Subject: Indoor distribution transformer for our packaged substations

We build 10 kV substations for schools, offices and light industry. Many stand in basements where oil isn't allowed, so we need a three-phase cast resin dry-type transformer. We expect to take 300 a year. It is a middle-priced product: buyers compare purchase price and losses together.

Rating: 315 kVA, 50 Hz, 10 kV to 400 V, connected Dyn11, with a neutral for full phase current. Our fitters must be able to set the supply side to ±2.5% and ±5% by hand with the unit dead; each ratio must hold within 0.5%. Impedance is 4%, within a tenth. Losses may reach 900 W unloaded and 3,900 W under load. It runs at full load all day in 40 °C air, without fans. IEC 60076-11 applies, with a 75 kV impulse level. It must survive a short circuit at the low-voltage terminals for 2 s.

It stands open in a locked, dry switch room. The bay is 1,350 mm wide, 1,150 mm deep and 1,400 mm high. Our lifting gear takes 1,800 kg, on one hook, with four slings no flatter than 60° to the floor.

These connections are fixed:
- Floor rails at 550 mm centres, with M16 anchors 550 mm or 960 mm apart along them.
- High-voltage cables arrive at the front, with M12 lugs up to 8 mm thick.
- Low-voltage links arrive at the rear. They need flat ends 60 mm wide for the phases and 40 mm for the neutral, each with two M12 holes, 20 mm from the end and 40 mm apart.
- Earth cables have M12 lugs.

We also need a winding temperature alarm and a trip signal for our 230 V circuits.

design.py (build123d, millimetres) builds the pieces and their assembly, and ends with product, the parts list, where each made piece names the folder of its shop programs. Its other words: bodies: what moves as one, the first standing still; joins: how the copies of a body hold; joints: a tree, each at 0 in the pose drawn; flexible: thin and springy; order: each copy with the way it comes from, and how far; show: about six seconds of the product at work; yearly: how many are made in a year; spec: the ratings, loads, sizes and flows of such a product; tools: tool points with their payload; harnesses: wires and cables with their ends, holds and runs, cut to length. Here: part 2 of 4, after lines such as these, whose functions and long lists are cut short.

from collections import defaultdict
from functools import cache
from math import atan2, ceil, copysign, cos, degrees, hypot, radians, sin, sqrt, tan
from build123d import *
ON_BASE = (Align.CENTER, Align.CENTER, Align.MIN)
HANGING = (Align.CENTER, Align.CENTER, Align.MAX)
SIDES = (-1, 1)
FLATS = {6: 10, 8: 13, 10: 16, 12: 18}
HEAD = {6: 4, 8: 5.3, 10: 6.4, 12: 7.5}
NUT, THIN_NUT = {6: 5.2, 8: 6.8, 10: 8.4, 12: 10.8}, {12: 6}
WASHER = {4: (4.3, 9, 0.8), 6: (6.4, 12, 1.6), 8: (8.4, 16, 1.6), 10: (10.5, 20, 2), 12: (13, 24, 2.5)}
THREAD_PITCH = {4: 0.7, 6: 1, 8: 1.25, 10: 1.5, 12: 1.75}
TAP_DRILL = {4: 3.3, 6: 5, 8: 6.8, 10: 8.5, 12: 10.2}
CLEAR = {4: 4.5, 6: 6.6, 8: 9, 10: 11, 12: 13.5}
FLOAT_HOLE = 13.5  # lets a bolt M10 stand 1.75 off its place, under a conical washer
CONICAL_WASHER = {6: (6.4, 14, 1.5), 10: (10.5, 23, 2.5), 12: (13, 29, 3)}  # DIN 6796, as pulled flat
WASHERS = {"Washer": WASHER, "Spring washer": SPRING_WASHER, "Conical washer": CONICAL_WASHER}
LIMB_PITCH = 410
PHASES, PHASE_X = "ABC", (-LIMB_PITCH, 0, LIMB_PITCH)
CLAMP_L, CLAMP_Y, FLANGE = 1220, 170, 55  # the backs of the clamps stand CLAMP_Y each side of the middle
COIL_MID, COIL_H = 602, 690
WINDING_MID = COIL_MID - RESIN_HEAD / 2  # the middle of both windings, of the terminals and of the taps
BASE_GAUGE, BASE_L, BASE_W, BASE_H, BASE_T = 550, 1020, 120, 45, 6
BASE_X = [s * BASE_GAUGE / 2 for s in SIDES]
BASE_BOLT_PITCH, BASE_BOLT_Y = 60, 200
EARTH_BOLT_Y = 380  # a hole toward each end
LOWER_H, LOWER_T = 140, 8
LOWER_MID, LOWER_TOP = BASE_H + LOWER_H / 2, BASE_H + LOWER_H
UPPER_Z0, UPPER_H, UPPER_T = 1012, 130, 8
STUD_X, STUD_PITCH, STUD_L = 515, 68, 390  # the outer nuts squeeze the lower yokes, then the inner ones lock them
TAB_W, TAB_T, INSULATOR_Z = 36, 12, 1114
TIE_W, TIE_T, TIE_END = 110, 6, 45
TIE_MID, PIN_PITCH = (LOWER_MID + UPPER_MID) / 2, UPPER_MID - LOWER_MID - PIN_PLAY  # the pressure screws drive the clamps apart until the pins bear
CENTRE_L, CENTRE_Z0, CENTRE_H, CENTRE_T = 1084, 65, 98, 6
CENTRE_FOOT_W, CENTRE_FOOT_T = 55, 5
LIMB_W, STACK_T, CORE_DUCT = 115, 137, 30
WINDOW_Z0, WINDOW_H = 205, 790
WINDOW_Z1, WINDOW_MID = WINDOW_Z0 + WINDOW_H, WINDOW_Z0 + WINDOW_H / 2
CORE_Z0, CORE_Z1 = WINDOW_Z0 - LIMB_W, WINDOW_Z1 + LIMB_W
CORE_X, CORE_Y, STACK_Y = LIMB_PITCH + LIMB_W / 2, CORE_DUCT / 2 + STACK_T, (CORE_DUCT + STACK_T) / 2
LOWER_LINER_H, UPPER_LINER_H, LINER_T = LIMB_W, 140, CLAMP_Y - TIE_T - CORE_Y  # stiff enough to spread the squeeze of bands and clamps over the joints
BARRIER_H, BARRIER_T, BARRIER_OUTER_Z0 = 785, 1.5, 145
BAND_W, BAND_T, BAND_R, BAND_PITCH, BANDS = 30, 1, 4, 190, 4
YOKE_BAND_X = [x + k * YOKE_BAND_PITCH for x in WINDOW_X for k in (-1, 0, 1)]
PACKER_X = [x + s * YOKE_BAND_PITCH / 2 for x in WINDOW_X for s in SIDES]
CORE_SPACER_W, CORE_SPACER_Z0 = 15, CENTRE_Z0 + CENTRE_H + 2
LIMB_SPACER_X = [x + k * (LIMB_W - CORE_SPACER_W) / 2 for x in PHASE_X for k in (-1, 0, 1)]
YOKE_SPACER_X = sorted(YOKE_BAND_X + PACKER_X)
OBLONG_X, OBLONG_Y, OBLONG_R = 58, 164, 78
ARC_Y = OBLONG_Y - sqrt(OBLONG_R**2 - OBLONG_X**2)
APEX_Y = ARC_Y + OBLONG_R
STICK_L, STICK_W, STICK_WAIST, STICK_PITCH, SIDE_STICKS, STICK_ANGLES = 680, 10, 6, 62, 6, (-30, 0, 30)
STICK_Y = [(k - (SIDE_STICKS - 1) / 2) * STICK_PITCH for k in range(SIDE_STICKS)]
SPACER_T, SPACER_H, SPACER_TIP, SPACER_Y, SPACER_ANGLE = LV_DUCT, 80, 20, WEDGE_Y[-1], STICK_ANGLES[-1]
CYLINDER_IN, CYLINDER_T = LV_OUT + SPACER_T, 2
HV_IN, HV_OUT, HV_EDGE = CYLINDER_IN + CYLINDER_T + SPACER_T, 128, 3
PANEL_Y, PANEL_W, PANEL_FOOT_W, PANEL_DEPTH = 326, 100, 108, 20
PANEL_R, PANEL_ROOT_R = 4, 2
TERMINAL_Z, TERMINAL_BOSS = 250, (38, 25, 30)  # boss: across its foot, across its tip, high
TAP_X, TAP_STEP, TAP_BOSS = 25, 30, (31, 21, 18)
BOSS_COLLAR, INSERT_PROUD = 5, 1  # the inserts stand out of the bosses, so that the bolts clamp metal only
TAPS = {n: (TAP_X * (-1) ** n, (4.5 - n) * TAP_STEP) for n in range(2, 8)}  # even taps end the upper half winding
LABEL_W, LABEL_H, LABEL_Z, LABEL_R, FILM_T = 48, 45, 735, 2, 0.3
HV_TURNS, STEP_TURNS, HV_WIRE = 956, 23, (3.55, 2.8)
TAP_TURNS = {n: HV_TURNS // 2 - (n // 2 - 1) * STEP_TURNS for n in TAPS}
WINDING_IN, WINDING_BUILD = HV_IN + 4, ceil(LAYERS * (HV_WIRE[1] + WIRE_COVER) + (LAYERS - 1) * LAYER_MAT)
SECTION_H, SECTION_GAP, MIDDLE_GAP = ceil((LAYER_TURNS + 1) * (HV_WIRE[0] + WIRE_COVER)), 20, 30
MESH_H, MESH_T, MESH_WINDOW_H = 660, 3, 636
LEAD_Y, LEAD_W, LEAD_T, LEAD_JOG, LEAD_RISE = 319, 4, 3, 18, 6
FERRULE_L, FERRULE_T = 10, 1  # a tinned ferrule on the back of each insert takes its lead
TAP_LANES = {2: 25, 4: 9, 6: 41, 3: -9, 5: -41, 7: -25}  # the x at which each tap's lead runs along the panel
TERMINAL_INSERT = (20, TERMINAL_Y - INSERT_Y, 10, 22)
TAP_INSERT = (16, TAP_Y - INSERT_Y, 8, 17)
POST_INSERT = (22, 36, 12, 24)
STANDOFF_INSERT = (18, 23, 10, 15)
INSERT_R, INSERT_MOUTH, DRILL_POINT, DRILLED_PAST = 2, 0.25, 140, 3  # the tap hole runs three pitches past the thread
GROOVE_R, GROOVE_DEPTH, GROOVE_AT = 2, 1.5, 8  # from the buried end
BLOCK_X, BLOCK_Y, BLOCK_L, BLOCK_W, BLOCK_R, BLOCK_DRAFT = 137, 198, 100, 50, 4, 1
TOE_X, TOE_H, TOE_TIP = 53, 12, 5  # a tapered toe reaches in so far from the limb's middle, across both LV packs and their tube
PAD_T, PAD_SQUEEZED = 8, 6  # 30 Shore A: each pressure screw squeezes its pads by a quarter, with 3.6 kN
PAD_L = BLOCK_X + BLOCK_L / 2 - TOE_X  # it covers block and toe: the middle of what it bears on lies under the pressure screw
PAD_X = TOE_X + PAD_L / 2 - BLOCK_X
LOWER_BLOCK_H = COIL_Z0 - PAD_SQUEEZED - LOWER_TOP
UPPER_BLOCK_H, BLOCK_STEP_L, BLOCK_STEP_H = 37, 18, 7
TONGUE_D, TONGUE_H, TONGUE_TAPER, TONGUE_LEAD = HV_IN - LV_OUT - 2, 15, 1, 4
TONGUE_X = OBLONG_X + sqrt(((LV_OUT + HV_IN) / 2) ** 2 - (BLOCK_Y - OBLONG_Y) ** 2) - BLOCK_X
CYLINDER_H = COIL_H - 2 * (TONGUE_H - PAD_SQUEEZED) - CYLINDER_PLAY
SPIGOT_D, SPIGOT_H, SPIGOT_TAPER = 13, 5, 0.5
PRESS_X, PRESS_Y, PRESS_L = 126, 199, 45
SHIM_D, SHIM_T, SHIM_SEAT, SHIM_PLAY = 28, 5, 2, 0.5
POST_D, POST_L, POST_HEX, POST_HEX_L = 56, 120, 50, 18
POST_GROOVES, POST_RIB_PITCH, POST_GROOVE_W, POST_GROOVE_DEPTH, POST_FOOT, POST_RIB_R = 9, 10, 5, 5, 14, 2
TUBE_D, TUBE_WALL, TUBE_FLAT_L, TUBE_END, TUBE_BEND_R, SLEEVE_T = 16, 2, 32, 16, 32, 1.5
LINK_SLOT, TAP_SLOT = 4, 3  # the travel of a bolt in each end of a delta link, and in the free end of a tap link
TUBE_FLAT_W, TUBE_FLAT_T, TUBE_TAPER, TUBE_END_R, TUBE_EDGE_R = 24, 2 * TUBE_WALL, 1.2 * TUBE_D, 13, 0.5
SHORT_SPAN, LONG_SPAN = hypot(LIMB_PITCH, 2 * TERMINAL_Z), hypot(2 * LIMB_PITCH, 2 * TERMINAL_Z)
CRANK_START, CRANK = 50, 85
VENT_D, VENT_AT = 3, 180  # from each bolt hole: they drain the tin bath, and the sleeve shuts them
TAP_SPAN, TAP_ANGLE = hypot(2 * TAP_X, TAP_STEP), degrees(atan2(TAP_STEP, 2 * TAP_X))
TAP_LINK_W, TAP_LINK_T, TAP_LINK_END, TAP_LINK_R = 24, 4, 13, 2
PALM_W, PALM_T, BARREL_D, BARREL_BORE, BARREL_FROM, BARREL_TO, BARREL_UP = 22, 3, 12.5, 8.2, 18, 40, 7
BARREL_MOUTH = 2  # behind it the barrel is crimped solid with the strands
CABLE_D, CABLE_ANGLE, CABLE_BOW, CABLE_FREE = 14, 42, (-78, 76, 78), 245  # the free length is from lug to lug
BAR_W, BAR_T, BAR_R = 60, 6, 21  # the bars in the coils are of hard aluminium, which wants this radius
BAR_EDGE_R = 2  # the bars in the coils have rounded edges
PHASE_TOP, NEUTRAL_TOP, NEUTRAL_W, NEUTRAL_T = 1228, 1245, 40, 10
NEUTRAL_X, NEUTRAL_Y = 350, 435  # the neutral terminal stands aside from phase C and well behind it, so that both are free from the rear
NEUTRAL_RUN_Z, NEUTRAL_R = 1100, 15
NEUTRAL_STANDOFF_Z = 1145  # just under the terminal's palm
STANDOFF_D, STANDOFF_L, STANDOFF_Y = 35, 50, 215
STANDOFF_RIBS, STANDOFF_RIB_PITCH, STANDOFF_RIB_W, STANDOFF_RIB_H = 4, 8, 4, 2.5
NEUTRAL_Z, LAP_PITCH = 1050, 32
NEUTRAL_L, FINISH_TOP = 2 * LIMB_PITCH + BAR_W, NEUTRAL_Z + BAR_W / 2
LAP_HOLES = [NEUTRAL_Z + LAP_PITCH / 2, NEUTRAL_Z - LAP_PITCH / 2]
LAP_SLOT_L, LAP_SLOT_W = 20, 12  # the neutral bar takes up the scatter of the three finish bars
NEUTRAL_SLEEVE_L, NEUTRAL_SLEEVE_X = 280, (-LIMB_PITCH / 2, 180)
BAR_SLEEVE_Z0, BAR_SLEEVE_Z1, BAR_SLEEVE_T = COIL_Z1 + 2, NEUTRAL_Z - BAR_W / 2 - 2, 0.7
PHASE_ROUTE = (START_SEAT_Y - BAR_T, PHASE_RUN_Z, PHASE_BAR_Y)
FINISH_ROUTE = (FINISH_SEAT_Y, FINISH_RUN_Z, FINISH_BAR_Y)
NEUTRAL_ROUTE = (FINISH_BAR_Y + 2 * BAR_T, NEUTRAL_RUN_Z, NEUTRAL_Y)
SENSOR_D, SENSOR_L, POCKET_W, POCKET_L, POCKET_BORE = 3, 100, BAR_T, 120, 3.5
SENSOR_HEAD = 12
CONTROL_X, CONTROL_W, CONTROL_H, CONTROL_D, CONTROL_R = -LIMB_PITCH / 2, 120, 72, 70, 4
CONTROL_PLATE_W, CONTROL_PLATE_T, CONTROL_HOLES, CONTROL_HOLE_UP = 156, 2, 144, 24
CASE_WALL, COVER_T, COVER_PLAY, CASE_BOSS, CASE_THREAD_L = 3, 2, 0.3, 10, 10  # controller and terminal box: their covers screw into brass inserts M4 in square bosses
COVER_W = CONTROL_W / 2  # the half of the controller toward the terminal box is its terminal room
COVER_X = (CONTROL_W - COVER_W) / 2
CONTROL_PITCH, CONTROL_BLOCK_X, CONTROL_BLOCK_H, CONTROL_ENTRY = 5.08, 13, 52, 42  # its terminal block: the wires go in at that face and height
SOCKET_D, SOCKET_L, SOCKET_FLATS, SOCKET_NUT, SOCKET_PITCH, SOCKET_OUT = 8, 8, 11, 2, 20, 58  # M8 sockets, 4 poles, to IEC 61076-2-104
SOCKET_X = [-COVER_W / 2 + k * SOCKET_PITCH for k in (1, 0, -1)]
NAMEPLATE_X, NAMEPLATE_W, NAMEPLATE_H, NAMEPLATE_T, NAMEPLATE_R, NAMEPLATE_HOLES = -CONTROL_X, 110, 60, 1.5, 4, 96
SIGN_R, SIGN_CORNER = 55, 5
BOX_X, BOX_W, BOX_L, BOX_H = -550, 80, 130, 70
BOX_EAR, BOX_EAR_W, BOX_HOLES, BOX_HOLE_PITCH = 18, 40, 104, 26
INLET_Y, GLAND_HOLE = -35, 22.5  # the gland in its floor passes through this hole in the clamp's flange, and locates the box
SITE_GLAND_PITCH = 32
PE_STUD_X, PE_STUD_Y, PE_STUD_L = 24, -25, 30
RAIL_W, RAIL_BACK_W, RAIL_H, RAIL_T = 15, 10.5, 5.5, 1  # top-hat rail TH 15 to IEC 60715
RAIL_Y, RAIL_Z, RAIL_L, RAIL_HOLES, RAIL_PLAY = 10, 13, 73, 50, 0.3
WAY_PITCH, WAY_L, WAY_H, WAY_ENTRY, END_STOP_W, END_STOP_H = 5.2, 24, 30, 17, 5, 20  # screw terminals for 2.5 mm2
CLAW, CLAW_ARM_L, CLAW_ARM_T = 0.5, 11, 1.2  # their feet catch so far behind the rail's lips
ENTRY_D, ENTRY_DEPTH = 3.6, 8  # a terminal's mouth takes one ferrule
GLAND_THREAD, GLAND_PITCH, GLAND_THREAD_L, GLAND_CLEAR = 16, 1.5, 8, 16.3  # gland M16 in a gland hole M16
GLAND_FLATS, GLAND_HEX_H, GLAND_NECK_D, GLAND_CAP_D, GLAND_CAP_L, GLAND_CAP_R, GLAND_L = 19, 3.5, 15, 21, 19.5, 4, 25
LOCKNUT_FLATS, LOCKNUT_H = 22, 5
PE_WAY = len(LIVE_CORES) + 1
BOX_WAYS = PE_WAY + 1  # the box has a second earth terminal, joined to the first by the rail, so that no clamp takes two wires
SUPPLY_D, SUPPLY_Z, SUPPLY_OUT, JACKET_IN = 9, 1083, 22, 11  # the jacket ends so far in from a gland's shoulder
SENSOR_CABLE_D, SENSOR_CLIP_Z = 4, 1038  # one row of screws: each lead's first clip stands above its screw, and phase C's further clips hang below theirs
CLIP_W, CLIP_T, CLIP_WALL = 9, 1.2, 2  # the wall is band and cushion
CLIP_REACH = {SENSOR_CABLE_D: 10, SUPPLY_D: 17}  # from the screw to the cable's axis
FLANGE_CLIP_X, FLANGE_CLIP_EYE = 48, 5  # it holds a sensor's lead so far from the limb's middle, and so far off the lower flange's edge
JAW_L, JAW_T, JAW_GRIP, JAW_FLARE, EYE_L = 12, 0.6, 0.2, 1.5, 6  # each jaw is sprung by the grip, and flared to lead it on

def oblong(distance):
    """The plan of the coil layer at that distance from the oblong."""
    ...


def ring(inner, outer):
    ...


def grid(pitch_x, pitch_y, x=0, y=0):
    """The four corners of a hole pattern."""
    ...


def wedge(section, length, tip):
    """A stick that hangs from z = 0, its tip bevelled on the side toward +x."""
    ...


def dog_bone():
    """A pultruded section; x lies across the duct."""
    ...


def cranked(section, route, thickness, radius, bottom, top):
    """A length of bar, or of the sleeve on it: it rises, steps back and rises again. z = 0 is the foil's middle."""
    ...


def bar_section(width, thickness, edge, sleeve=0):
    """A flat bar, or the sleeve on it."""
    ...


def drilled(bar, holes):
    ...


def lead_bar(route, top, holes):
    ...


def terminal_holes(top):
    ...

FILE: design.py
# Holes in the upright bars: height and size
PHASE_HOLES = [(LAP_HOLES[0], FLOAT_HOLE), (INSULATOR_Z, FLOAT_HOLE), *[(z, CLEAR[12]) for z in terminal_holes(PHASE_TOP)]]
FINISH_HOLES = [(z, FLOAT_HOLE) for z in LAP_HOLES]
NEUTRAL_HOLES = [*[(z, CLEAR[10]) for z in (*LAP_HOLES, NEUTRAL_STANDOFF_Z)], *[(z, CLEAR[12]) for z in terminal_holes(NEUTRAL_TOP)]]


def make_phase_bar():
    return lead_bar(PHASE_ROUTE, PHASE_TOP, PHASE_HOLES)


def make_finish_bar():
    return lead_bar(FINISH_ROUTE, FINISH_TOP, FINISH_HOLES)


def make_bar_sleeve(route):
    return cranked(bar_section(BAR_W, BAR_T, BAR_EDGE_R, BAR_SLEEVE_T), route, BAR_T, BAR_R, BAR_SLEEVE_Z0, BAR_SLEEVE_Z1)


def make_insulating_cylinder():
    with BuildPart() as cylinder:
        extrude(ring(CYLINDER_IN, CYLINDER_IN + CYLINDER_T), amount=CYLINDER_H)
    return cylinder.part


def make_radial_spacer():
    """Its long side slides on the insulating cylinder, and its bevel leads it in past a coil."""
    return wedge(dog_bone(), SPACER_H, SPACER_TIP)


def make_sensor_pocket():
    with BuildPart() as pocket:
        with BuildSketch():
            RegularPolygon(POCKET_W / 2, 8, major_radius=False, rotation=22.5)
            Circle(POCKET_BORE / 2, mode=Mode.SUBTRACT)
        extrude(amount=-POCKET_L)
    return pocket.part


# ---------------------------------------------------------------- HV coil


def insert_body(outside, length):
    """An insert's outside, its face on z = 0. A knurl and a groove key it in the resin; its buried edge is rounded against discharge."""
    # The knurl is drawn plain
    with BuildPart() as body:
        with BuildSketch(Plane.XZ) as profile:
            Rectangle(outside / 2, length, align=(Align.MIN, Align.MAX))
            fillet(profile.vertices().sort_by_distance((outside / 2, -length))[0], INSERT_R)
            with Locations((outside / 2 + GROOVE_R - GROOVE_DEPTH, GROOVE_AT - length)):
                Circle(GROOVE_R, mode=Mode.SUBTRACT)
        revolve(axis=Axis.Z)
    return body.part


def tap_hole(thread, depth):
    """How deep the tap drill's shoulder and its point go for a blind thread."""
    shoulder = depth + DRILLED_PAST * THREAD_PITCH[thread]
    return shoulder, shoulder + TAP_DRILL[thread] / 2 / tan(radians(DRILL_POINT / 2))


def threaded_insert(outside, length, thread, depth):
    (shoulder, point), major, core = tap_hole(thread, depth), thread / 2, TAP_DRILL[thread] / 2
    with BuildPart() as piece:
        add(insert_body(outside, length))
        with BuildSketch(Plane.XZ):
            Polygon((0, -point), (core, -shoulder), (core, -depth), (major, -depth), (major, -INSERT_MOUTH), (major + INSERT_MOUTH, 0), (0, 0), align=None)
        revolve(axis=Axis.Z, mode=Mode.SUBTRACT)
    return piece.part


def make_terminal_insert():
    return threaded_insert(*TERMINAL_INSERT)


def make_tap_insert():
    return threaded_insert(*TAP_INSERT)


def make_lead_ferrule():
    """A flat tube along z, as it is crimped on its lead."""
    with BuildPart() as ferrule:
        with BuildSketch():
            RectangleRounded(LEAD_W + 2 * FERRULE_T, LEAD_T + 2 * FERRULE_T, FERRULE_T)
            Rectangle(LEAD_W, LEAD_T, mode=Mode.SUBTRACT)
        extrude(amount=FERRULE_L / 2, both=True)
    return ferrule.part


def ferrule_spot(x, z):
    """Behind the insert at that place of the panel."""
    return Pos(x, LEAD_T / 2 - LEAD_Y, z)


def half_taps(side):
    """The taps of the upper (1) or the lower (-1) half winding."""
    return [n for n in TAPS if (-1) ** n == side]


def turn_y(turns, x):
    """How far in front of the limb a turn of the tapped section passes x; that section is wound from the inside outward."""
    build = WINDING_BUILD * (turns / (HV_TURNS / 4) - 1)
    return ARC_Y + sqrt((OBLONG_R + WINDING_IN + build - LEAD_W / 2) ** 2 - x**2)


def half_winding(side):
    """Two sections, each the room of its layers and the mats between them, joined at their innermost turns. Each tap's lead comes out between the layers at its own turn, and every lead has a tail of 75 or more along the panel."""
    tapped_end = MIDDLE_GAP / 2 + SECTION_H
    leads = [(TAP_LANES[n], side * (tapped_end + LEAD_RISE), TAP_TURNS[n], TAPS[n]) for n in half_taps(side)]
    line_lead = (side * TAP_X, side * (tapped_end + SECTION_GAP + SECTION_H - LEAD_W / 2), HV_TURNS // 2, (0, side * TERMINAL_Z))
    with BuildPart() as winding:
        with BuildSketch(*[Plane.XY.offset(side * (MIDDLE_GAP / 2 + k * (SECTION_H + SECTION_GAP))) for k in range(2)]):
            add(ring(WINDING_IN, WINDING_IN + WINDING_BUILD))
        extrude(amount=SECTION_H, dir=(0, 0, side))
        with Locations((0, -APEX_Y - WINDING_IN - LEAD_T, side * (tapped_end + SECTION_GAP / 2))):
            Box(LEAD_W, LEAD_T, SECTION_GAP)
        with Locations(*[(lane, -turn_y(turns, lane), side * (tapped_end + LEAD_RISE / 2)) for lane, _, turns, _ in leads]):
            Box(LEAD_W, LEAD_T, LEAD_RISE)
        for lane, start, turns, (x, z) in (*leads, line_lead):
            with Locations((lane, -LEAD_Y, start)):
                Box(LEAD_W, LEAD_Y - turn_y(turns, lane) + LEAD_T / 2, LEAD_W, align=(Align.CENTER, Align.MIN, Align.CENTER))
            with BuildSketch(Plane.XZ.offset(LEAD_Y)):
                jog, end = z + side * LEAD_JOG, z - side * FERRULE_L / 2
                with Locations((lane, (start + jog) / 2)):
                    Rectangle(LEAD_W, abs(start - jog) + LEAD_W)
                with Locations(((lane + x) / 2, jog)):
                    Rectangle(abs(lane - x) + LEAD_W, LEAD_W)
                with Locations((x, (jog + end) / 2)):
                    Rectangle(LEAD_W, abs(jog - end))
            extrude(amount=-LEAD_T)
    return winding.part


def make_hv_half_winding():
    """The upper half: its last turn goes to tap 2, the nearest of its three bosses."""
    return half_winding(1)


def make_hv_lower_half_winding():
    """Its last turn goes to tap 3, the furthest of its three bosses. The current circles the limb the same way as in the upper half."""
    return half_winding(-1)


def make_hv_inner_mesh():
    # Open glass mesh, wound tight on the mould's core and standing on its floor: it locates the sections that are wound on it, and the resin soaks through it
    with BuildPart() as mesh:
        with BuildSketch(Plane.XY.offset(COIL_MID - WINDING_MID)):
            add(ring(HV_IN, WINDING_IN))
        extrude(amount=COIL_H / 2, both=True)
    return mesh.part


def make_hv_outer_mesh():
    # Glass mesh over the sections keeps the resin's skin from cracking; the leads pass through its window
    over = WINDING_IN + WINDING_BUILD
    with BuildPart() as mesh:
        extrude(ring(over, over + MESH_T), amount=MESH_H / 2, both=True)
        with BuildSketch(Plane.XZ):
            Rectangle(PANEL_W, MESH_WINDOW_H)
        extrude(amount=PANEL_Y, mode=Mode.SUBTRACT)
    return mesh.part


def boss(foot, tip, high):
    """The resin round an insert whose face lies on z = 0: a drafted collar on the panel, then a cone."""
    with BuildPart() as cone:
        with BuildSketch(Plane.XZ) as profile:
            shoulder = (foot / 2 - BOSS_COLLAR / 10, BOSS_COLLAR - high)
            Polygon((0, -high), (foot / 2, -high), shoulder, (tip / 2, -INSERT_PROUD), (0, -INSERT_PROUD), align=None)
            fillet(profile.vertices().sort_by_distance(shoulder)[0], HV_EDGE)
        revolve(axis=Axis.Z)
    return cone.part


TERMINALS = [(0, TERMINAL_Z), (0, -TERMINAL_Z)]

def make_hv_casting():
    """z = 0 is the winding's middle."""
    with BuildPart() as casting:
        with BuildSketch(Plane.XY.offset(COIL_MID - WINDING_MID)) as plan:
            add(oblong(HV_OUT))
            Polygon((-PANEL_W / 2, -PANEL_Y), (PANEL_W / 2, -PANEL_Y), (PANEL_FOOT_W / 2, PANEL_DEPTH - PANEL_Y), (-PANEL_FOOT_W / 2, PANEL_DEPTH - PANEL_Y), align=None)
            fillet(plan.vertices().group_by(Axis.Y)[1], PANEL_ROOT_R)
            fillet(plan.vertices().group_by(Axis.Y)[0], PANEL_R)
        extrude(amount=COIL_H / 2, both=True)
        ends = casting.edges().group_by(Axis.Z)
        fillet(ends[0] + ends[-1], HV_EDGE)
        extrude(oblong(WINDING_IN), amount=COIL_H, both=True, mode=Mode.SUBTRACT)  # the soaked inner mesh is the bore's wall
        for spots, (foot, tip, high), sizes in ((TERMINALS, TERMINAL_BOSS, TERMINAL_INSERT), (TAPS.values(), TAP_BOSS, TAP_INSERT)):
            with Locations(Plane.XZ.offset(PANEL_Y + high)), Locations(*spots):
                add(boss(foot, tip, high))
                add(insert_body(*sizes[:2]), mode=Mode.SUBTRACT)
        with Locations(*[ferrule_spot(*spot) for spot in (*TERMINALS, *TAPS.values())]):
            add(make_lead_ferrule(), mode=Mode.SUBTRACT)
        add([make_hv_half_winding(), make_hv_lower_half_winding()], mode=Mode.SUBTRACT)
        add(make_hv_outer_mesh(), mode=Mode.SUBTRACT)
    return casting.part


def make_coil_label():
    with BuildPart() as label:
        with BuildSketch():
            RectangleRounded(LABEL_W, LABEL_H, LABEL_R)
        extrude(amount=FILM_T)
    return label.part


# ---------------------------------------------------------------- coil supports


def support_block(height):
    """The face toward the coils lies on z = 0, +x points away from the limb; the toe lies on the LV coil, and the tongue stands in the main gap."""
    with BuildPart() as block:
        with BuildSketch(), Locations((PAD_X, 0)):
            RectangleRounded(PAD_L, BLOCK_W, BLOCK_R)
        extrude(amount=-height, taper=BLOCK_DRAFT)
        with BuildSketch(Plane.XZ) as relief:
            tip, root = TOE_X - BLOCK_X, (-BLOCK_L / 2, -TOE_H)
            Polygon((tip, -TOE_TIP), (tip, -height), (root[0] + (height - TOE_H) * tan(radians(BLOCK_DRAFT)), -height), root, align=None)
            fillet(relief.vertices().sort_by_distance(root)[0], BLOCK_R)
        extrude(amount=BLOCK_W, both=True, mode=Mode.SUBTRACT)
        with Locations((TONGUE_X, 0)):
            Cone(TONGUE_D / 2, TONGUE_D / 2 - TONGUE_TAPER, TONGUE_H, align=ON_BASE)
        chamfer(block.edges().sort_by(Axis.Z)[-1], TONGUE_LEAD)
    return block.part


def make_lower_block():
    with BuildPart() as block:
        add(support_block(LOWER_BLOCK_H))
        with Locations((0, 0, -LOWER_BLOCK_H)):
            Cone(SPIGOT_D / 2 - SPIGOT_TAPER, SPIGOT_D / 2, SPIGOT_H, align=HANGING)  # locates it on the clamp
    return block.part


def make_upper_block():
    with BuildPart() as block:
        add(support_block(UPPER_BLOCK_H))
        with Locations((-BLOCK_L / 2, 0, -UPPER_BLOCK_H)):
            Box(2 * BLOCK_STEP_L, BLOCK_W, BLOCK_STEP_H, align=ON_BASE, mode=Mode.SUBTRACT)
        with Locations((PRESS_X - BLOCK_X, 0, -UPPER_BLOCK_H)):
            Cylinder((SHIM_D + SHIM_PLAY) / 2, SHIM_SEAT, align=ON_BASE, mode=Mode.SUBTRACT)
    return block.part


def make_rubber_pad():
    with BuildPart() as pad:
        with BuildSketch():
            with Locations((PAD_X, 0)):
                RectangleRounded(PAD_L, BLOCK_W, BLOCK_R)
            with Locations((TONGUE_X, 0)):
                Circle(TONGUE_D / 2, mode=Mode.SUBTRACT)
        extrude(amount=PAD_T)
    return pad.part


def make_pressure_shim():
    with BuildPart() as shim:
        Cylinder(SHIM_D / 2, SHIM_T, align=ON_BASE)
    return shim.part


# ---------------------------------------------------------------- insulators, links and bars


def make_post_insulator():
    """A post on z = 0 with round-bottomed grooves and the room for an insert at each end."""
    with BuildPart() as post:
        with BuildSketch(Plane.XZ) as profile:
            Rectangle(POST_D / 2, POST_L, align=Align.MIN)
            with Locations(*[(POST_D / 2, POST_FOOT + k * POST_RIB_PITCH) for k in range(POST_GROOVES)]):
                SlotOverall(2 * POST_GROOVE_DEPTH, POST_GROOVE_W, mode=Mode.SUBTRACT)
            fillet(profile.vertices().group_by(Axis.X)[-1], POST_RIB_R)
        revolve(axis=Axis.Z)
        with Locations(Pos(0, 0, POST_L), Rot(180, 0, 0)):
            add(insert_body(*POST_INSERT[:2]), mode=Mode.SUBTRACT)
        with BuildSketch(Plane.XY.offset(POST_L)):
            Circle(POST_D)
            RegularPolygon(POST_HEX / 2, 6, major_radius=False, mode=Mode.SUBTRACT)
        extrude(amount=-POST_HEX_L, mode=Mode.SUBTRACT)  # spanner flats
    return post.part


def make_post_insert():
    return threaded_insert(*POST_INSERT)


def make_standoff():
    with BuildPart() as standoff:
        with BuildSketch(Plane.XZ) as profile:
            Rectangle(STANDOFF_D / 2, STANDOFF_L, align=Align.MIN)
            fillet(profile.vertices().group_by(Axis.X)[-1], POST_RIB_R)
            with Locations((STANDOFF_D / 2, STANDOFF_L / 2)), GridLocations(0, STANDOFF_RIB_PITCH, 1, STANDOFF_RIBS):
                SlotOverall(2 * STANDOFF_RIB_H, STANDOFF_RIB_W)
        revolve(axis=Axis.Z)
        with Locations(Pos(0, 0, STANDOFF_L), Rot(180, 0, 0)):
            add(insert_body(*STANDOFF_INSERT[:2]), mode=Mode.SUBTRACT)
    return standoff.part


def make_standoff_insert():
    return threaded_insert(*STANDOFF_INSERT)


def round_end(span):
    """Where a link is round again, from its middle."""
    return span / 2 + TUBE_END - TUBE_FLAT_L - TUBE_TAPER


def link_tube(span, crank, outside, bore):
    """The round length of a delta link along x, cranked toward +z."""
    end, knee = round_end(span), span / 2 - CRANK_START
    with BuildPart() as tube:
        with BuildLine(Plane.XZ) as path:
            if crank:
                FilletPolyline((-end, 0), (-knee, 0), (crank - knee, crank), (knee - crank, crank), (knee, 0), (end, 0), radius=TUBE_BEND_R)
            else:
                Line((-end, 0), (end, 0))
        with BuildSketch(Plane.YZ.offset(-end)):
            Circle(outside / 2)
            Circle(bore / 2, mode=Mode.SUBTRACT)
        sweep(path=path.wire())
    return tube.part


def transition(outer, inner):
    """Where a link runs from round to flat, along z; outer and inner are the distances of its two skins from the tube's outside."""
    with BuildPart() as taper:
        for distance, mode in ((outer, Mode.ADD), (inner, Mode.SUBTRACT)):
            across = TUBE_D + 2 * distance
            with BuildSketch():
                RectangleRounded(across + 0.1, across + 0.1, across / 2)
            with BuildSketch(Plane.XY.offset(TUBE_TAPER)):
                RectangleRounded(TUBE_FLAT_W + 2 * distance, max(TUBE_FLAT_T + 2 * distance, 0.3), max(TUBE_EDGE_R + distance, 0.1))
            loft(ruled=True, mode=mode)
    return taper.part


def pressed_end():
    """A tube's end pressed shut, slotted and rounded, along z from where the tube is round."""
    with BuildPart() as end:
        add(transition(0, -TUBE_WALL))
        with BuildSketch(Plane.XY.offset(TUBE_TAPER)):
            RectangleRounded(TUBE_FLAT_W, TUBE_FLAT_T, TUBE_EDGE_R)
        extrude(amount=TUBE_FLAT_L)
        with BuildSketch(Plane.XZ), Locations((0, TUBE_TAPER + TUBE_FLAT_L - TUBE_END)):
            with Locations((0, LINK_SLOT / 2)):
                Rectangle(2 * TUBE_FLAT_W, TUBE_FLAT_L, align=(Align.CENTER, Align.MIN))
                Circle(TUBE_END_R, mode=Mode.SUBTRACT)
            SlotCenterToCenter(LINK_SLOT, WASHER[10][0], rotation=90)  # lug M10
        extrude(amount=TUBE_FLAT_T, both=True, mode=Mode.SUBTRACT)
    return end.part


def with_ends(span, tube, end):
    with BuildPart() as link:
        add(tube)
        with Locations(*[Plane((s * round_end(span), 0, 0), x_dir=(0, 1, 0), z_dir=(s, 0, 0)) for s in SIDES]):
            add(end)
    return link.part


def delta_link(span, crank):
    with BuildPart() as link:
        add(with_ends(span, link_tube(span, crank, TUBE_D, TUBE_D - 2 * TUBE_WALL), pressed_end()))
        with GridLocations(span - 2 * VENT_AT, 0, 2, 1):
            Hole(VENT_D / 2)
    return link.part


def link_sleeve(span, crank):
    return with_ends(span, link_tube(span, crank, TUBE_D + 2 * SLEEVE_T, TUBE_D), transition(SLEEVE_T, 0))


def make_short_link():
    return delta_link(SHORT_SPAN, 0)


def make_long_link():
    return delta_link(LONG_SPAN, CRANK)


def make_short_sleeve():
    return link_sleeve(SHORT_SPAN, 0)


def make_long_sleeve():
    return link_sleeve(LONG_SPAN, CRANK)


def make_tap_link():
    with BuildPart() as link:
        with BuildSketch():
            with Locations((TAP_SPAN / 2, 0)):
                RectangleRounded(TAP_SPAN + 2 * TAP_LINK_END, TAP_LINK_W, TAP_LINK_R)
            Circle(WASHER[8][0] / 2, mode=Mode.SUBTRACT)
            with Locations((TAP_SPAN, 0)):
                SlotCenterToCenter(TAP_SLOT, WASHER[8][0], mode=Mode.SUBTRACT)
        extrude(amount=TAP_LINK_T)
    return link.part


def make_neutral_bar():
    with BuildPart() as bar:
        with BuildSketch(Plane.XZ):
            Rectangle(NEUTRAL_L, BAR_W)
            with GridLocations(LIMB_PITCH, LAP_PITCH, 3, 2):
                SlotOverall(LAP_SLOT_L, LAP_SLOT_W, mode=Mode.SUBTRACT)
            with Locations((NEUTRAL_X, 0)), GridLocations(0, LAP_PITCH, 1, 2):
                Circle(CLEAR[10] / 2, mode=Mode.SUBTRACT)
        extrude(amount=-BAR_T)
    return bar.part


def make_neutral_sleeve():
    """Along x, about the bar's middle line."""
    with BuildPart() as sleeve:
        with BuildSketch(Plane.YZ):
            add(bar_section(BAR_T, BAR_W, 0, BAR_SLEEVE_T))
        extrude(amount=NEUTRAL_SLEEVE_L / 2, both=True)
    return sleeve.part


def make_neutral_terminal():
    return drilled(cranked(bar_section(NEUTRAL_W, NEUTRAL_T, 0), NEUTRAL_ROUTE, NEUTRAL_T, NEUTRAL_R, NEUTRAL_Z - BAR_W / 2, NEUTRAL_TOP), NEUTRAL_HOLES)


def make_nameplate():
    with BuildPart() as plate:
        with BuildSketch():
            RectangleRounded(NAMEPLATE_W, NAMEPLATE_H, NAMEPLATE_R)
            with GridLocations(NAMEPLATE_HOLES, 0, 2, 1):
                Circle(CLEAR[4] / 2, mode=Mode.SUBTRACT)
        extrude(amount=NAMEPLATE_T)
    return plate.part


def make_warning_sign():
    with BuildPart() as sign:
        with BuildSketch() as outline:
            RegularPolygon(SIGN_R, 3)
            fillet(outline.vertices(), SIGN_CORNER)
        extrude(amount=FILM_T)
    return sign.part


# ---------------------------------------------------------------- bought parts


def hexagon(thread, height):
    """A bolt head or nut blank on z = 0, its corners chamfered."""
    flat = FLATS[thread] / 2
    corner = flat / cos(radians(30))
    with BuildPart() as head:
        Cylinder(corner + 0.1, height, align=ON_BASE)
        chamfer(head.edges().filter_by(GeomType.CIRCLE), corner - flat)
        with BuildSketch():
            RegularPolygon(corner, 6)
        extrude(amount=height, mode=Mode.INTERSECT)
    return head.part


def make_bolt(thread, length):
    with BuildPart() as bolt:
        add(hexagon(thread, HEAD[thread]))
        Cylinder(thread / 2, length, align=HANGING)
        chamfer(bolt.edges().sort_by(Axis.Z)[0], 0.6)
    return bolt.part


def make_nut(thread, heights=NUT):
    with BuildPart() as nut:
        add(hexagon(thread, heights[thread]))
        Hole(thread / 2)
    return nut.part


def make_washer(bore, outside, thickness):
    with BuildPart() as washer:
        Cylinder(outside / 2, thickness, align=ON_BASE)
        Hole(bore / 2)
    return washer.part


def make_stud(thread, length):
    with BuildPart() as stud:
        Cylinder(thread / 2, length, align=HANGING)
        chamfer(stud.edges().sort_by(Axis.Z)[0], 0.6)
    return stud.part


def make_set_screw(thread, length):
    with BuildPart() as screw:
        add(make_stud(thread, length))
        with BuildSketch():
            RegularPolygon(thread / 4, 6, major_radius=False)
        extrude(amount=-0.6 * thread, mode=Mode.SUBTRACT)
    return screw.part


def make_pan_screw():
    """ISO 7045 M4 x 8."""
    with BuildPart() as screw:
        Cylinder(4, 3.1, align=ON_BASE)
        fillet(screw.edges().sort_by(Axis.Z)[-1], 1.7)
        Cylinder(2, 8, align=HANGING)
        with BuildSketch(Plane.XY.offset(3.1)):
            Rectangle(4, 1)
            Rectangle(1, 4)
        extrude(amount=-2, mode=Mode.SUBTRACT)
    return screw.part


def make_cap_screw():
    """ISO 4762 M4 x 10: a hex key reaches it behind the neutral bar, where a screwdriver has no room."""
    with BuildPart() as screw:
        Cylinder(3.5, 4, align=ON_BASE)
        add(make_stud(4, 10))
        with BuildSketch(Plane.XY.offset(4)):
            RegularPolygon(1.5, 6, major_radius=False)
        extrude(amount=-2, mode=Mode.SUBTRACT)
    return screw.part


def make_cable_lug(thread):
    """A lug for 35 mm2, as it is crimped on its lead: the palm on z = 0, the barrel toward +x."""
    with BuildPart() as lug:
        with BuildSketch():
            Circle(PALM_W / 2)
            Polygon((0, -PALM_W / 2), (PALM_W / 2, -PALM_W / 2), (BARREL_FROM + 3, -PALM_T), (BARREL_FROM + 3, PALM_T), (PALM_W / 2, PALM_W / 2), (0, PALM_W / 2), align=None)
            Circle(WASHER[thread][0] / 2, mode=Mode.SUBTRACT)
        extrude(amount=PALM_T)
        with Locations(Plane.YZ.offset(BARREL_TO).location * Pos(0, BARREL_UP)):
            Cylinder(BARREL_D / 2, BARREL_TO - BARREL_FROM, align=HANGING)
            Cylinder(BARREL_BORE / 2, BARREL_MOUTH, align=HANGING, mode=Mode.SUBTRACT)
    return lug.part


def make_lug_sleeve():
    """Shrunk over a lug's barrel, whose mouth lies on z = 0."""
    with BuildPart() as sleeve:
        Cylinder(CABLE_D / 2, BARREL_TO - BARREL_FROM - 3, align=HANGING)
        Hole(BARREL_D / 2)
    return sleeve.part


def make_temperature_sensor():
    with BuildPart() as sensor:
        Cylinder(SENSOR_D / 2, SENSOR_L, align=HANGING)
        Cylinder(SENSOR_D / 2 + 1.5, SENSOR_HEAD, align=ON_BASE)
    return sensor.part


COVER_SCREWS = grid(COVER_W - CASE_BOSS, CONTROL_H - CASE_BOSS, COVER_X)
LID_SCREWS = grid(BOX_W - CASE_BOSS, BOX_L - CASE_BOSS)
RAIL_SCREWS = [(s * RAIL_HOLES / 2, RAIL_Y) for s in SIDES]
SITE_GLANDS = [(s * SITE_GLAND_PITCH / 2, RAIL_Z + WAY_ENTRY) for s in SIDES]


def case_room(width, length):
    """The plan of the room in a case of that size, with a boss in each corner."""
    with BuildSketch() as room:
        Rectangle(width - 2 * CASE_WALL, length - 2 * CASE_WALL)
        with Locations(*grid(width, length)):
            RectangleRounded(2 * CASE_BOSS, 2 * CASE_BOSS, CONTROL_R, mode=Mode.SUBTRACT)
    return room.sketch


def make_temperature_controller():
    """Back plate on z = 0. One half has display and keys high on its front and a socket for each sensor underneath; the other is the room of the terminals for supply, alarm and trip."""
    # A case of usual size, not one maker's: the two holes in the clamp follow the unit that is ordered
    panel_x, panel_w, ways = -COVER_W / 2, CONTROL_W - COVER_W, PE_WAY
    with BuildPart() as unit:
        with BuildSketch():
            RectangleRounded(CONTROL_PLATE_W, CONTROL_H, CONTROL_R)
            with Locations((0, CONTROL_HOLE_UP)), GridLocations(CONTROL_HOLES, 0, 2, 1):
                Circle(CLEAR[4] / 2, mode=Mode.SUBTRACT)
        extrude(amount=CONTROL_PLATE_T)
        with BuildSketch():
            RectangleRounded(CONTROL_W, CONTROL_H, CONTROL_R)
        extrude(amount=CONTROL_D)
        with Locations((COVER_X, 0, CONTROL_D)):
            Box(COVER_W, CONTROL_H, COVER_T, align=HANGING, mode=Mode.SUBTRACT)
        with BuildSketch(Plane.XY.offset(CASE_WALL)), Locations((COVER_X, 0)):
            add(case_room(COVER_W, CONTROL_H))
        extrude(amount=CONTROL_D, mode=Mode.SUBTRACT)
        with Locations(*[(x, y, CONTROL_D - COVER_T) for x, y in COVER_SCREWS]):
            Hole(4 / 2, CASE_THREAD_L)
        Box(CONTROL_BLOCK_X, ways * CONTROL_PITCH, CONTROL_BLOCK_H, align=(Align.MIN, Align.CENTER, Align.MIN))
        with Locations(Plane.YZ.offset(CONTROL_BLOCK_X)), Locations((0, CONTROL_ENTRY)), GridLocations(CONTROL_PITCH, 0, ways, 1):
            Hole(ENTRY_D / 2, ENTRY_DEPTH)
        with Locations((CONTROL_BLOCK_X - ENTRY_DEPTH / 2, 0, CONTROL_BLOCK_H)), GridLocations(0, CONTROL_PITCH, 1, ways):
            Hole(ENTRY_D / 2, ENTRY_DEPTH / 2)  # down to the clamping screws
        with Locations(Plane.YZ.offset(CONTROL_W / 2)), Locations((0, SUPPLY_OUT)):
            Hole(GLAND_CLEAR / 2, CASE_WALL)
        with BuildSketch(Plane.XZ.offset(CONTROL_H / 2)), Locations(*[(x, SOCKET_OUT) for x in SOCKET_X]):
            RegularPolygon(SOCKET_FLATS / 2, 6, major_radius=False)
        extrude(amount=SOCKET_NUT)
        with BuildSketch(Plane.XZ.offset(CONTROL_H / 2)), Locations(*[(x, SOCKET_OUT) for x in SOCKET_X]):
            Circle(SOCKET_D / 2)
        extrude(amount=SOCKET_L)
        with Locations((panel_x, CONTROL_H / 4, CONTROL_D)):
            Box(panel_w - 2 * CONTROL_R, CONTROL_H / 3, 1, align=HANGING, mode=Mode.SUBTRACT)
        with Locations((panel_x, -CONTROL_H / 24, CONTROL_D)), GridLocations(panel_w / 5, 0, 4, 1):
            Cylinder(4, 1, align=ON_BASE)
    return unit.part


def make_controller_cover():
    with BuildPart() as cover:
        with BuildSketch() as outline:
            with Locations((COVER_X, 0)):
                Rectangle(COVER_W, CONTROL_H)
            fillet(outline.vertices().group_by(Axis.X)[-1], CONTROL_R)
        extrude(amount=COVER_T)
        with BuildSketch():
            with Locations((COVER_X, 0)):
                add(case_room(COVER_W, CONTROL_H))
            offset(amount=-COVER_PLAY)
        extrude(amount=-COVER_T)
        with Locations(*COVER_SCREWS):
            Hole(CLEAR[4] / 2)
    return cover.part


def make_terminal_box():
    """Ears on z = 0. The controller's cable and the earth stud come up through its floor, and the site's two cables in through the wall toward +y."""
    with BuildPart() as box:
        with BuildSketch(), Locations((0, INLET_Y)):
            RectangleRounded(BOX_W + 2 * BOX_EAR, BOX_EAR_W, CONTROL_R)
            with Locations(*grid(BOX_HOLES, BOX_HOLE_PITCH)):
                Circle(CLEAR[4] / 2, mode=Mode.SUBTRACT)
        extrude(amount=CONTROL_PLATE_T)
        with BuildSketch():
            RectangleRounded(BOX_W, BOX_L, CONTROL_R)
        extrude(amount=BOX_H - COVER_T)
        with BuildSketch(Plane.XY.offset(CASE_WALL)):
            add(case_room(BOX_W, BOX_L))
        extrude(amount=BOX_H, mode=Mode.SUBTRACT)
        with Locations(*RAIL_SCREWS):
            Cylinder(CASE_BOSS / 2, RAIL_Z, align=ON_BASE)
        with Locations(*[(x, y, RAIL_Z) for x, y in RAIL_SCREWS], *[(x, y, BOX_H - COVER_T) for x, y in LID_SCREWS]):
            Hole(4 / 2, CASE_THREAD_L)
        with Locations((0, INLET_Y)):
            Hole(GLAND_CLEAR / 2)
        with Locations((PE_STUD_X, PE_STUD_Y)):
            Hole(CLEAR[6] / 2)
        with Locations(Plane.XZ.offset(-BOX_L / 2)), Locations(*SITE_GLANDS):
            Hole(GLAND_CLEAR / 2, CASE_WALL)
    return box.part


def make_box_lid():
    """Its seat lies on z = 0, and a spigot locates it in the box."""
    with BuildPart() as lid:
        with BuildSketch():
            RectangleRounded(BOX_W, BOX_L, CONTROL_R)
        extrude(amount=COVER_T)
        with BuildSketch():
            offset(case_room(BOX_W, BOX_L), -COVER_PLAY)
        extrude(amount=-COVER_T)
        with Locations(*LID_SCREWS):
            Hole(CLEAR[4] / 2)
    return lid.part


def make_terminal_rail():
    """Along x, its back on z = 0."""
    with BuildPart() as rail:
        with BuildSketch(Plane.YZ):
            Rectangle(RAIL_BACK_W, RAIL_H, align=(Align.CENTER, Align.MIN))
            with Locations((0, RAIL_H)):
                Rectangle(RAIL_W, RAIL_T, align=(Align.CENTER, Align.MAX))
                Rectangle(RAIL_BACK_W - 2 * RAIL_T, RAIL_H - RAIL_T, align=(Align.CENTER, Align.MAX), mode=Mode.SUBTRACT)
        extrude(amount=RAIL_L / 2, both=True)
        with GridLocations(RAIL_HOLES, 0, 2, 1):
            Hole(CLEAR[4] / 2)
    return rail.part


def make_terminal_strip():
    """Feed-through terminals between two end stops, whose sprung claws snap onto a rail along x with its back on z = 0."""
    row, foot, lip, side = BOX_WAYS * WAY_PITCH, 2 * RAIL_T, RAIL_H - RAIL_T, RAIL_W / 2 + RAIL_PLAY
    with BuildPart() as strip:
        with Locations((0, 0, foot)):
            Box(row + 2 * END_STOP_W, WAY_L, END_STOP_H - foot, align=ON_BASE)
            Box(row, WAY_L, WAY_H - foot, align=ON_BASE)
        with BuildSketch(Plane.YZ):
            Polygon((0, foot), (side, foot), (RAIL_W / 2 - CLAW, lip), (side, lip), (side, RAIL_H), (0, RAIL_H), align=None)
            with Locations((side, foot + CLAW_ARM_L)):
                Rectangle(CLAW_ARM_T, foot + CLAW_ARM_L - lip, align=Align.MAX)
            with Locations((side + CLAW_ARM_T, foot)):
                Rectangle(CLAW_ARM_T, CLAW_ARM_L, align=Align.MIN)
            mirror(about=Plane.YZ)
        extrude(amount=RAIL_L / 2, both=True, mode=Mode.SUBTRACT)
        with Locations(*[Plane.XZ.offset(s * WAY_L / 2) for s in SIDES]), Locations((0, WAY_ENTRY)), GridLocations(WAY_PITCH, 0, BOX_WAYS, 1):
            Hole(ENTRY_D / 2, ENTRY_DEPTH)
        with Locations((0, 0, WAY_H)), GridLocations(WAY_PITCH, WAY_L / 2, BOX_WAYS, 2):
            Hole(ENTRY_D / 2, ENTRY_DEPTH / 2)  # down to the clamping screws
    return strip.part


def make_cable_gland(cable=0):
    """Its shoulder on z = 0, the thread toward -z, its seal drawn tight on that cable or on a blanking plug."""
    with BuildPart() as gland:
        with Locations((0, 0, GLAND_L)):
            Cylinder(GLAND_CAP_D / 2, GLAND_CAP_L, align=HANGING)
        fillet(gland.edges().sort_by(Axis.Z)[-1], GLAND_CAP_R)
        Cylinder(GLAND_NECK_D / 2, GLAND_L - GLAND_CAP_L, align=ON_BASE)
        with BuildSketch():
            RegularPolygon(GLAND_FLATS / 2, 6, major_radius=False)
        extrude(amount=GLAND_HEX_H)
        Cylinder(GLAND_THREAD / 2, GLAND_THREAD_L, align=HANGING)
        if cable:
            Hole(cable / 2)
    return gland.part


def make_gland_locknut():
    with BuildPart() as nut:
        with BuildSketch():
            RegularPolygon(LOCKNUT_FLATS / 2, 6, major_radius=False)
        extrude(amount=LOCKNUT_H)
        Hole(GLAND_THREAD / 2)
    return nut.part


def clip_eye(cable):
    """Where a clipped cable's axis lies, from the foot of the clip's screw: so far aside, and so far off the wall."""
    return CLIP_REACH[cable], cable / 2 + CLIP_WALL + CLIP_T / 2


def make_cable_clip(cable):
    """A cushioned P-clip, as it is closed round its cable: the foot on z = 0, the cable along y."""
    reach, rise = clip_eye(cable)
    with BuildPart() as clip:
        with BuildSketch(Plane.XZ):
            with Locations((-CLIP_W / 2, 0)):
                Rectangle(reach + CLIP_W / 2, CLIP_T, align=Align.MIN)
            with Locations((reach, rise)):
                Circle(cable / 2 + CLIP_WALL)
                Circle(cable / 2, mode=Mode.SUBTRACT)
        extrude(amount=CLIP_W / 2, both=True)
        Hole(CLEAR[4] / 2)
    return clip.part

def make_flange_clip():
    """A knock-on clip of spring strip with a silicone-lined eye: the middle of the flange's edge on the x axis, the jaws toward -y, the lead along z."""
    half = UPPER_T / 2
    jaw = [(0, half), (-JAW_L, half - JAW_GRIP), (-JAW_L - 2 * JAW_FLARE, half + JAW_FLARE)]
    with BuildPart() as clip:
        with BuildSketch(Plane.YZ) as jaws:
            Polygon((0, 0), (JAW_T, 0), (JAW_T, half + JAW_T), *[(y, z + JAW_T) for y, z in jaw[1:]], *reversed(jaw), align=None)
            mirror(about=Plane.XZ)
            fillet(jaws.vertices().group_by(Axis.X)[-1], JAW_T)
        extrude(amount=CLIP_W / 2, both=True)
        with BuildSketch(), Locations((0, FLANGE_CLIP_EYE)):
            Circle(SENSOR_CABLE_D / 2 + 2 * JAW_T)
            Rectangle(2 * JAW_T, FLANGE_CLIP_EYE, align=(Align.CENTER, Align.MAX))
            Circle(SENSOR_CABLE_D / 2, mode=Mode.SUBTRACT)
        extrude(amount=EYE_L / 2, both=True)
    return clip.part


# ---------------------------------------------------------------- places, joins and order of assembly

UP, DOWN, FRONT, BACK, RIGHT, LEFT = (0, 0, 1), (0, 0, -1), (0, -1, 0), (0, 1, 0), (1, 0, 0), (-1, 0, 0)
TURN = {1: Rot(0, 0, 0), -1: Rot(0, 0, 180)}
PLAIN, SPRUNG, CONICAL = ["Washer"], ["Washer", "Spring washer"], ["Conical washer"]
places, joins, order = defaultdict(list), [], []


def place(piece, *spots):
    """Adds copies of a piece and gives their names."""
    first = len(places[piece]) + 1
    places[piece] += spots
    return [f"{piece}-{first + k}" for k in range(len(spots))]


def seat(x, y, z, way):
    """A face at that point which looks that way."""
    return Plane((x, y, z), x_dir=(0, 1, 0) if way[0] else (1, 0, 0), z_dir=way).location


def join(kind, these, those):
    joins.extend([a, b, kind] for a in these for b in those)


def put(copies, way=UP, travel=60, then=()):
    """A step: the copies come from that way, and by the further moves if it doesn't lead outside."""
    if then:
        return {"put": copies, "path": [[travel * v for v in way], *then]}
    return {"put": copies, "from": list(way), "travel": travel}


def wind(copies):
    return {"put": copies, "in_place": "wound"}


def pour(copies):
    return {"put": copies, "in_place": "poured"}


def group(name, first, *steps):
    """Builds something aside, and gives what stands for it in the order."""
    order.append({"group": name, "steps": [{"put": first}, *steps]})
    return ["@" + name]


def fasten(piece, thread, seats, way, washers=PLAIN, travel=60, then=()):
    """Steps that put the washers and then the bolt or nut on each seat."""
    steps, rise = [], 0
    for kind in washers:
        steps.append(put(place(f"{kind} M{thread}", *[s * Pos(0, 0, rise) for s in seats]), way, travel, then))
        rise += WASHERS[kind][thread][2]
    return [*steps, put(place(piece, *[s * Pos(0, 0, rise) for s in seats]), way, travel, then)]


def terminal_nuts(seats, way):
    """Two nuts on each earth stud M12: the first stays tight, the second takes the site's cable."""
    rise = CONICAL_WASHER[12][2] + NUT[12]
    return [step for k in range(2) for step in fasten("Nut M12", 12, [s * Pos(0, 0, k * rise) for s in seats], way, CONICAL)]


def tie_plate(x, side):
    """A tie plate with its two pins, plug welded from behind and dressed flush."""
    plate = place("Tie plate" if side > 0 else "Front tie plate", Pos(x, side * (CLAMP_Y - TIE_T / 2), TIE_MID))
    pins = place("Tie pin", *[seat(x, side * CLAMP_Y, TIE_MID + s * PIN_PITCH / 2, (0, side, 0)) for s in SIDES])
    join("weld", pins, plate)
    return plate, group(plate[0].lower(), plate, put(pins, (0, side, 0)))


def between_bands(side, z):
    return [Pos(x, side * (CLAMP_Y - TIE_T / 2), z) for x in PACKER_X]


def band_yoke(piece, z, liners):
    """The step that winds a yoke's bands over its liners, under tension; the tape's resin cures onto them."""
    bands = place(piece, *[Pos(x, 0, z) * Rot(0, 90, 0) for x in YOKE_BAND_X])
    join("glue", bands, liners)
    return wind(bands)


def stud_seats(y, way, mid=LOWER_MID):
    return [seat(x, y, z, way) for x, z in grid(2 * STUD_X, STUD_PITCH, 0, mid)]


def build_core():
    """The core is stacked lying on its rear clamp, banded, given its base and stood up. Glue is the epoxy varnish that bonds and seals it."""
    layers, limbs, yokes, ties, clamps, frames, liners = {}, {}, {}, {}, {}, {}, []
    for side in SIDES:
        clamps[side] = place("Lower clamp", Pos(0, side * CLAMP_Y, LOWER_MID) * TURN[side])
        fillers = place("Filler plate", *between_bands(side, CORE_Z0))
        join("weld", fillers, clamps[side])  # plug welds, dressed flush
        liner = place("Lower yoke liner", Pos(0, side * (CORE_Y + LINER_T / 2), CORE_Z0))
        yokes[side] = place("Lower yoke", Pos(0, side * STACK_Y, WINDOW_Z0) * Rot(180, 0, 0))
        join("glue", liner, yokes[side])
        welded, strips = [], []
        for x in PHASE_X:
            ties[x, side], weldment = tie_plate(x, side)
            join("weld", ties[x, side], clamps[side])  # the earth bond: a fillet weld along the top flange, made with the pin bearing, before painting and stacking
            strip = place("Tie strip", Pos(x, side * (CORE_Y + LINER_T / 2), WINDOW_Z0))
            limbs[x, side] = place("Outer limb" if x else "Centre limb", Pos(x, side * STACK_Y, WINDOW_MID) * TURN[-1 if x < 0 else 1])
            join("glue", strip + yokes[side], limbs[x, side])
            welded, strips = welded + weldment, strips + strip
        frames[side] = group(clamps[side][0].lower(), clamps[side], *[put(copies, (0, -side, 0)) for copies in (fillers, *[[w] for w in welded])])
        spacers = place("Yoke spacer", *[Pos(x, side * (CORE_DUCT + CENTRE_T) / 4, CORE_Z0) for x in LIMB_SPACER_X + YOKE_SPACER_X])
        for spacer, x in zip(spacers, LIMB_SPACER_X + YOKE_SPACER_X):
            join("glue", [spacer], limbs[copysign(LIMB_PITCH, x), side] if abs(x) > LIMB_PITCH else yokes[side])
        # Limbs and yoke are laid up together in place, sheet by sheet
        stack = group(yokes[side][0].replace("Lower yoke", "core stack"), yokes[side], put([limbs[x, side][0] for x in PHASE_X], UP, 150))
        layers[side], liners = [liner, strips, stack, spacers], liners + liner

    plate, foot = place("Centre plate", Pos(0, 0, CENTRE_Z0)), place("Centre foot", Pos(0, 0, CENTRE_Z0 - CENTRE_FOOT_T))
    join("weld", foot, plate)
    centre = group("centre plate", foot, put(plate))
    ducts = place("Lower yoke spacer", *[Pos(x, 0, CORE_SPACER_Z0) for x in YOKE_SPACER_X])
    join("glue", ducts, yokes[1] + yokes[-1])
    for x in PHASE_X:
        row = place("Core spacer", *[Pos(at, 0, CORE_SPACER_Z0) for at in LIMB_SPACER_X if abs(at - x) < LIMB_W])
        join("glue", row, limbs[x, 1] + limbs[x, -1])
        ducts += row

    order.extend([{"put": frames[1]}, put(place("Clamp stud", *stud_seats(-STUD_L / 2, FRONT)), FRONT)])
    order.extend(fasten("Nut M12", 12, stud_seats(CLAMP_Y + LOWER_T, BACK), BACK))
    order.extend(fasten("Nut M12", 12, stud_seats(CLAMP_Y, FRONT), FRONT, travel=STUD_L))
    order.extend(put(layer, FRONT, STUD_L) for layer in layers[1])
    order.extend(reversed(fasten("Nut M12", 12, stud_seats(CENTRE_T / 2, BACK), FRONT, travel=STUD_L)))
    order.extend([put(centre, FRONT, STUD_L), put(ducts, FRONT, STUD_L)])
    order.extend(fasten("Nut M12", 12, stud_seats(-CENTRE_T / 2, FRONT), FRONT, travel=STUD_L))
    order.extend(put(layer, FRONT, STUD_L) for layer in reversed(layers[-1]))
    order.extend(reversed(fasten("Nut M12", 12, stud_seats(-CLAMP_Y, BACK), FRONT)))
    order.extend([put(frames[-1], FRONT), *fasten("Nut M12", 12, stud_seats(-CLAMP_Y - LOWER_T, FRONT), FRONT)])
    order.append(band_yoke("Lower yoke band", CORE_Z0 + LOWER_LINER_H / 2, liners))  # the tape passes behind the clamps, between the filler plates

    bands = {}
    for x in PHASE_X:
        barriers = []
        for s in SIDES:
            z = BARRIER_OUTER_Z0 if s * x > 0 else WINDOW_MID - BARRIER_H / 2
            pair = place("Limb barrier", *[Pos(x + s * (LIMB_W + BARRIER_T) / 2, side * STACK_Y, z) for side in SIDES])
            for barrier, side in zip(pair, SIDES):
                join("glue", [barrier], limbs[x, side])
            order.append(put(pair, UP, 1000))
            barriers += pair
        bands[x] = place("Limb band", *[Pos(x, 0, COIL_MID + (k - (BANDS - 1) / 2) * BAND_PITCH) for k in range(BANDS)])
        join("glue", bands[x], ties[x, 1] + ties[x, -1] + barriers)  # the tape's resin cures onto what it is wound on
        order.append(wind(bands[x]))

    pads = place("Foot pad", *[Pos(x, 0, BASE_H) for x in BASE_X])
    join("glue", pads, yokes[1] + yokes[-1])
    order.extend([put(pads, DOWN), put(place("Base channel", *[Pos(x, 0, 0) for x in BASE_X]), DOWN)])
    bolts = [spot for x in BASE_X for spot in grid(BASE_BOLT_PITCH, 2 * BASE_BOLT_Y, x)]
    order.extend(fasten("Bolt M12x40", 12, [seat(x, y, BASE_H - BASE_T, DOWN) for x, y in bolts], DOWN))
    order.extend(fasten("Nut M12", 12, [seat(x, y, BASE_H + LOWER_T, UP) for x, y in bolts], UP, SPRUNG, travel=40))
    # Earth studs on the LV side
    order.extend(fasten("Earth bolt", 12, [seat(x, EARTH_BOLT_Y, BASE_H - BASE_T, DOWN) for x in BASE_X], DOWN))
    order.extend(terminal_nuts([seat(x, EARTH_BOLT_Y, BASE_H, UP) for x in BASE_X], UP))
    return limbs, bands, clamps


def duct_spots(distance, side_ys=STICK_Y, angles=STICK_ANGLES):
    """Where sticks stand in a duct, on its straight sides and its round ends; x points outward across it."""
    half = [Pos(OBLONG_X + distance, y) for y in side_ys]
    half += [Pos(0, ARC_Y) * Rot(0, 0, 90 + angle) * Pos(OBLONG_R + distance, 0) for angle in angles]
    return [TURN[s] * spot for s in SIDES for spot in half]
